Subject: Sealing rings for our CF16 vacuum joints

Hello,

We build ultra-high-vacuum equipment and need a replaceable sealing ring for the small knife-edge flange joint, size CF16 to ISO 3669. A fresh ring goes in every time a joint is opened. We expect to use 100,000 a year.

The flanges are stainless steel and already in service, so the ring must suit them. Both are alike. Each has a round recess 21.4 mm in diameter with its floor 1.2 mm below the flange face. A circular knife edge stands in it, its tip on an 18.3 mm diameter and 0.65 mm below the face. The outer flank slopes from the tip to the floor at 20° to the flange face. The port is 16 mm. Six M4 screws pull the flanges together, tightened to 3 N·m, and the flange faces should then meet.

The systems run down to 1.3 × 10⁻¹³ mbar, with air outside. Each joint must leak less than 10⁻⁹ mbar·l/s of helium. We bake at up to 450 °C, repeatedly, and some joints are cooled with liquid nitrogen to −196 °C. The joint must stay tight through both, and the ring must not contaminate the vacuum.

Fitters work in gloves, often in awkward places. The ring should drop in without force, either way up, and must seal wherever it comes to rest in the recess. It should not bend under a firm 50 N pinch across its diameter. After use it should lift out without anyone levering near the knife edges, because a nicked edge scraps the flange.

Wherever it lies, the ring may block no more than 5% of the port area.

Regards,
Vacuum Systems Purchasing

---

**What the closed joint leaves for the ring**

The flanges fix most of the problem. With their faces together, the two knife tips are 2 × 0.65 = 1.3 mm apart and the recess floors 2 × 1.2 = 2.4 mm apart. The ring has to be thicker than the first figure, so that the knives bite, and thinner than the second, so that the faces can meet.

The screws supply the force. Taking a friction factor of 0.2, each M4 screw at 3 N·m gives 3 / (0.2 × 0.004) = 3,750 N, so six give 22.5 kN. Spread over a knife circle of π × 18.3 = 57.5 mm, that is about 390 N/mm. Air pressure on the area inside the knife is only about 26 N and pushes the joint shut, so it doesn't matter. The hard cases are the bake, the cold, and a ring that has been laid in off centre.

**What the knives should bite into**

A rubber ring is out at 450 °C, and it gives off gas well before that. The seal has to be a metal soft enough for the steel edge to enter. Aluminium is soft, but it melts at 933 K, so a 723 K bake takes it to 0.77 of its melting point and it would creep away from the knives. Copper melts at 1,358 K, and the same bake is 0.53 of that. Copper also expands at about 17 µm per metre and kelvin, nearly the same as the stainless flanges, so neither the bake nor liquid nitrogen opens the joint by expansion. Brass would release zinc into the vacuum.

I choose oxygen-free copper, C10100, left bare. The temper is set by handling. Annealed copper takes the knife most easily but yields at about 70 MPa. Quarter-hard yields at about 200 MPa, and I check the pinch against both once the section is known.

**A flat ring, 2.0 mm thick**

One alternative is a ring of round wire. A 2.0 mm wire centred on the knife circle would be 20.3 mm outside and could slide 0.55 mm to each side. The tip would then miss the crown of the wire and land on its sloping side. It would also need a welded joint across the sealing line. A flat ring gives the tip the same surface wherever it lands, and works either way up.

At 2.0 mm thick, each knife sinks (2.0 − 1.3) / 2 = 0.35 mm when the faces meet. At 1.5 mm the bite would be only 0.1 mm, little to take up flange unevenness. At 2.4 mm the bite would be 0.55 mm, and the flanks would press on the copper almost out to the recess wall. A thickness tolerance of ±0.08 mm keeps the bite between 0.31 and 0.39 mm.

Laid on the lower knife, the ring stands 2.0 − 0.65 = 1.35 mm above the flange face, so it also enters the upper recess. The upper knife touches it with the faces still 0.7 mm apart.

**How loose in the recess**

The outside diameter is the real compromise. At full bite, the 20° flank presses a wedge 0.35 mm deep and 0.35 / tan 20° = 0.96 mm wide into each face. Two such wedges displace 0.34 mm² of section. If it all moves outward through a 2.0 mm thickness, the rim grows by about 0.17 mm in radius.

A ring of 20.68 mm would have 0.36 mm of gap a side. It would drop in very freely, and when centred it would still have about 0.19 mm around it after clamping. But the wall would not back its rim in a hot bake, so the softened copper could relax. Lying against the wall, it would have only 0.83 mm of copper outside the tip on the far side, and the 0.96 mm wedge would run past the rim.

I take 21.25 mm, the usual size for this flange. The gap is 0.075 mm a side, so the ring still drops in without force, and at least 1.40 mm of copper lies outside the tip. If the ring starts centred, the rim swells hard against the recess walls. That backs up the copper, which helps it hold pressure in a hot bake, and what the wall holds back can flow towards the open bore. The price is a ring wedged in place after use, which must not be levered out beside the knife edges, and I carry that into the check.

**Bore and landing width**

The fit lets the ring lie 0.075 mm off centre. The bore is 16.3 mm, which clears the 16 mm port by 0.15 mm all round when centred, and by half that with the ring against the wall. At that offset there is 0.82 mm of flat copper inside the knife tip. A wider bore would only take from it.

Outside the tip, the worst offset leaves 1.30 mm of flat. Both figures allow for the 0.1 mm edge rounding. With the outside diameter at ±0.05 mm, the bore at ±0.1 mm and their axes within 0.1 mm of each other, at least 0.65 mm of flat remains on either side of the tip.

The section is now 2.475 mm wide and 2.0 mm thick. A 50 N pinch bends it with 50 × 9.39 / π = 149 N·mm. Over a section modulus of 2.0 × 2.475² / 6 = 2.04 mm³, that is 73 MPa. Annealed copper would just yield at the surface, with nothing in hand. Quarter-hard stays elastic, so quarter-hard it is.

**Punching without spoiling the faces**

At 100,000 a year I punch the ring from cold-rolled strip. Turning would have to cut both sealing faces on every ring, while strip arrives with them already smooth. Laser cutting would leave remelted, oxidised edges to clean off.

A progressive die pierces the bore first. A pilot then enters the bore while the next station blanks the rim, which keeps the two concentric. Strip 26 mm wide at a 23.5 mm pitch leaves scrap webs of 2.38 and 2.25 mm. Those webs and the ring's own width are all more than one thickness, so they stay flat under the punch. Die clearance is about 0.08 mm a side, to keep the burr small. The lubricant must evaporate completely, so that no oil is pressed into the copper.

Gentle tumbling takes off the burr and rounds all four edges to 0.1 mm. A larger radius would eat into the landing width. Degreasing, etching, rinsing in deionised water and drying follow. The plain shape has no pocket to hold liquid. Each ring is then sealed in its own bag.

**Fitting**

The ring has no bought parts, only the strip it is punched from, and there is nothing to assemble at the factory. The fitter wipes both knife edges, lays the ring in one recess, whose wall centres it, and puts on the second flange. The screws go in finger-tight and are then tightened in a star pattern in small steps, keeping the gap even, until the faces meet.

**Check against the brief**

- **Fit to the CF16 flange:** met. There is 0.15 mm of play on the diameter, and the 2.0 mm ring goes between recess floors that are 2.4 mm apart when the joint is closed.
- **Faces meeting at 3 N·m:** to be tested. At full bite the mean pressure under the flank is 390 / 0.96 ≈ 410 MPa, about twice the yield of quarter-hard copper. That should be near what the bite needs, without much in hand, and the wall adds to the need where it holds back the swelling rim. If the faces stay apart, the strip must be made thinner before release.
- **Sealing wherever it lies:** the knife lands on flat copper all round, with at least 0.65 mm to spare at the tolerance limits. Tightness at full offset is to be tested. There 1.40 mm of copper lies outside the tip, so the 0.96 mm wedge stays within the rim.
- **1.3 × 10⁻¹³ mbar and a leak below 10⁻⁹ mbar·l/s:** the leak is to be tested with helium on assembled joints. That doesn't show the pressure: a joint right at the leak limit would need 10⁻⁹ / (1.3 × 10⁻¹³) ≈ 7,700 l/s of pumping. The buyer must be asked for the pumping speed and the number of joints, so that the allowable leak can be worked out.
- **450 °C and −196 °C:** the material suits both, and its expansion matches the flanges. Tightness after repeated bakes is to be tested. This is the main weak spot, because baking softens the copper and the joint can relax. The wall works against that. From full offset, the rim's 0.17 mm of growth just closes the 0.15 mm gap on the far side of a nominal ring, but only if all the copper moves outward. The smallest ring has a gap of 0.20 mm there, so its rim can stay unbacked on that side. The diameter tolerance must therefore move up to 21.25–21.30 mm, which keeps the gap within 0.15 mm, and the bake test must include rings at full offset. Every joint should be leak-tested again after baking.
- **Clean in vacuum:** met on the vacuum side by bare, etched, oxygen-free copper. The air side grows loose oxide in a hot bake, which must be kept out of the chamber when the joint is opened. That side stays open: either the ring gets silver plating, which isn't in the model yet, or the buyer must be asked whether fitters can catch the flakes.
- **Dropping in, either way up:** met, with 0.10 mm of play on the diameter left for the largest ring.
- **50 N pinch:** met, at 73 MPa against about 200 MPa. It would yield at about 137 N.
- **Lifting out:** to be tested. A clamped ring is wedged against the wall and may stick all round, and levering it out could cost the buyer a flange. Before release, soft-jawed pliers, one more thing for the fitter to carry, must be shown to grip the 2.0 − 0.65 − 0.35 = 1.0 mm of rim that stands proud of the opened flange and draw such a ring straight out.
- **Port blockage under 5%:** met. Against the wall, a fresh ring of nominal size still clears the port by 0.075 mm. At the tolerance limits it overhangs by about 0.1 mm and covers about 1.1 of 201 mm², under 1%. Clamping can press the bore in by about another 0.1 mm, which is still under 2%.
- **100,000 a year:** met with one die. At an assumed 80 strokes a minute, that is about 21 hours of pressing.

design.py (build123d, millimetres) builds the pieces and their assembly, and ends with product, the parts list, where each made piece names the folder of its shop programs. Its other words: bodies: what moves as one, the first standing still; order: each copy with the way it comes from, and how far; part_of: the larger machine; yearly: how many are made in a year; spec: the ratings, loads, sizes and flows of such a product.

FILE: design.py
"""DN16CF copper gasket: the single-use seal between two CF16 knife-edge flanges."""
from build123d import *


# Mate: CF16 flange, ISO 3669, with a recess of 21.4 and its knife edge on 18.3.
OUTSIDE_D = 21.25  # drops in with 0.075 a side; the recess wall backs the clamped rim
BORE_D = 16.3  # clears the 16 mm port when the ring is centred
THICKNESS = 2.0  # rolled strip; each knife edge is 0.35 in when the flanges meet
EDGE_R = 0.1  # tumbled edges

MATERIAL = "copper OFHC"  # C10100, quarter-hard: temper


def make_gasket():
    with BuildPart() as gasket:
        with BuildSketch():
            Circle(OUTSIDE_D / 2)
            Circle(BORE_D / 2, mode=Mode.SUBTRACT)
        extrude(amount=THICKNESS)
        fillet(gasket.edges().filter_by(GeomType.CIRCLE), EDGE_R)
    return gasket.part


if __name__ == "__main__":
    assembly = Compound(children=[
        Location((0, 0, 0)) * make_gasket(),  # Gasket-1
    ])

product = {
    "name": "DN16CF copper gasket",
    "yearly": 100000,
    "part_of": "CF16 flange joint of an ultra-high-vacuum system",
    "pieces": {"Gasket": {"folder": "gasket", "material": MATERIAL, "finish": "copper"}},
    "bodies": {"gasket": ["Gasket-1"]},
    "order": [{"put": ["Gasket-1"]}],
    "spec": {
        "size": [OUTSIDE_D, OUTSIDE_D, THICKNESS],
        "grams": 2.6,
        "mates": [["Gasket-1", "CF16 gasket"]],
        "vacuum": ["Gasket-1"],
        "mbar": 1.3e-13,
        "bake_c": 450,
        "range_c": [-196, 450],
    },
}
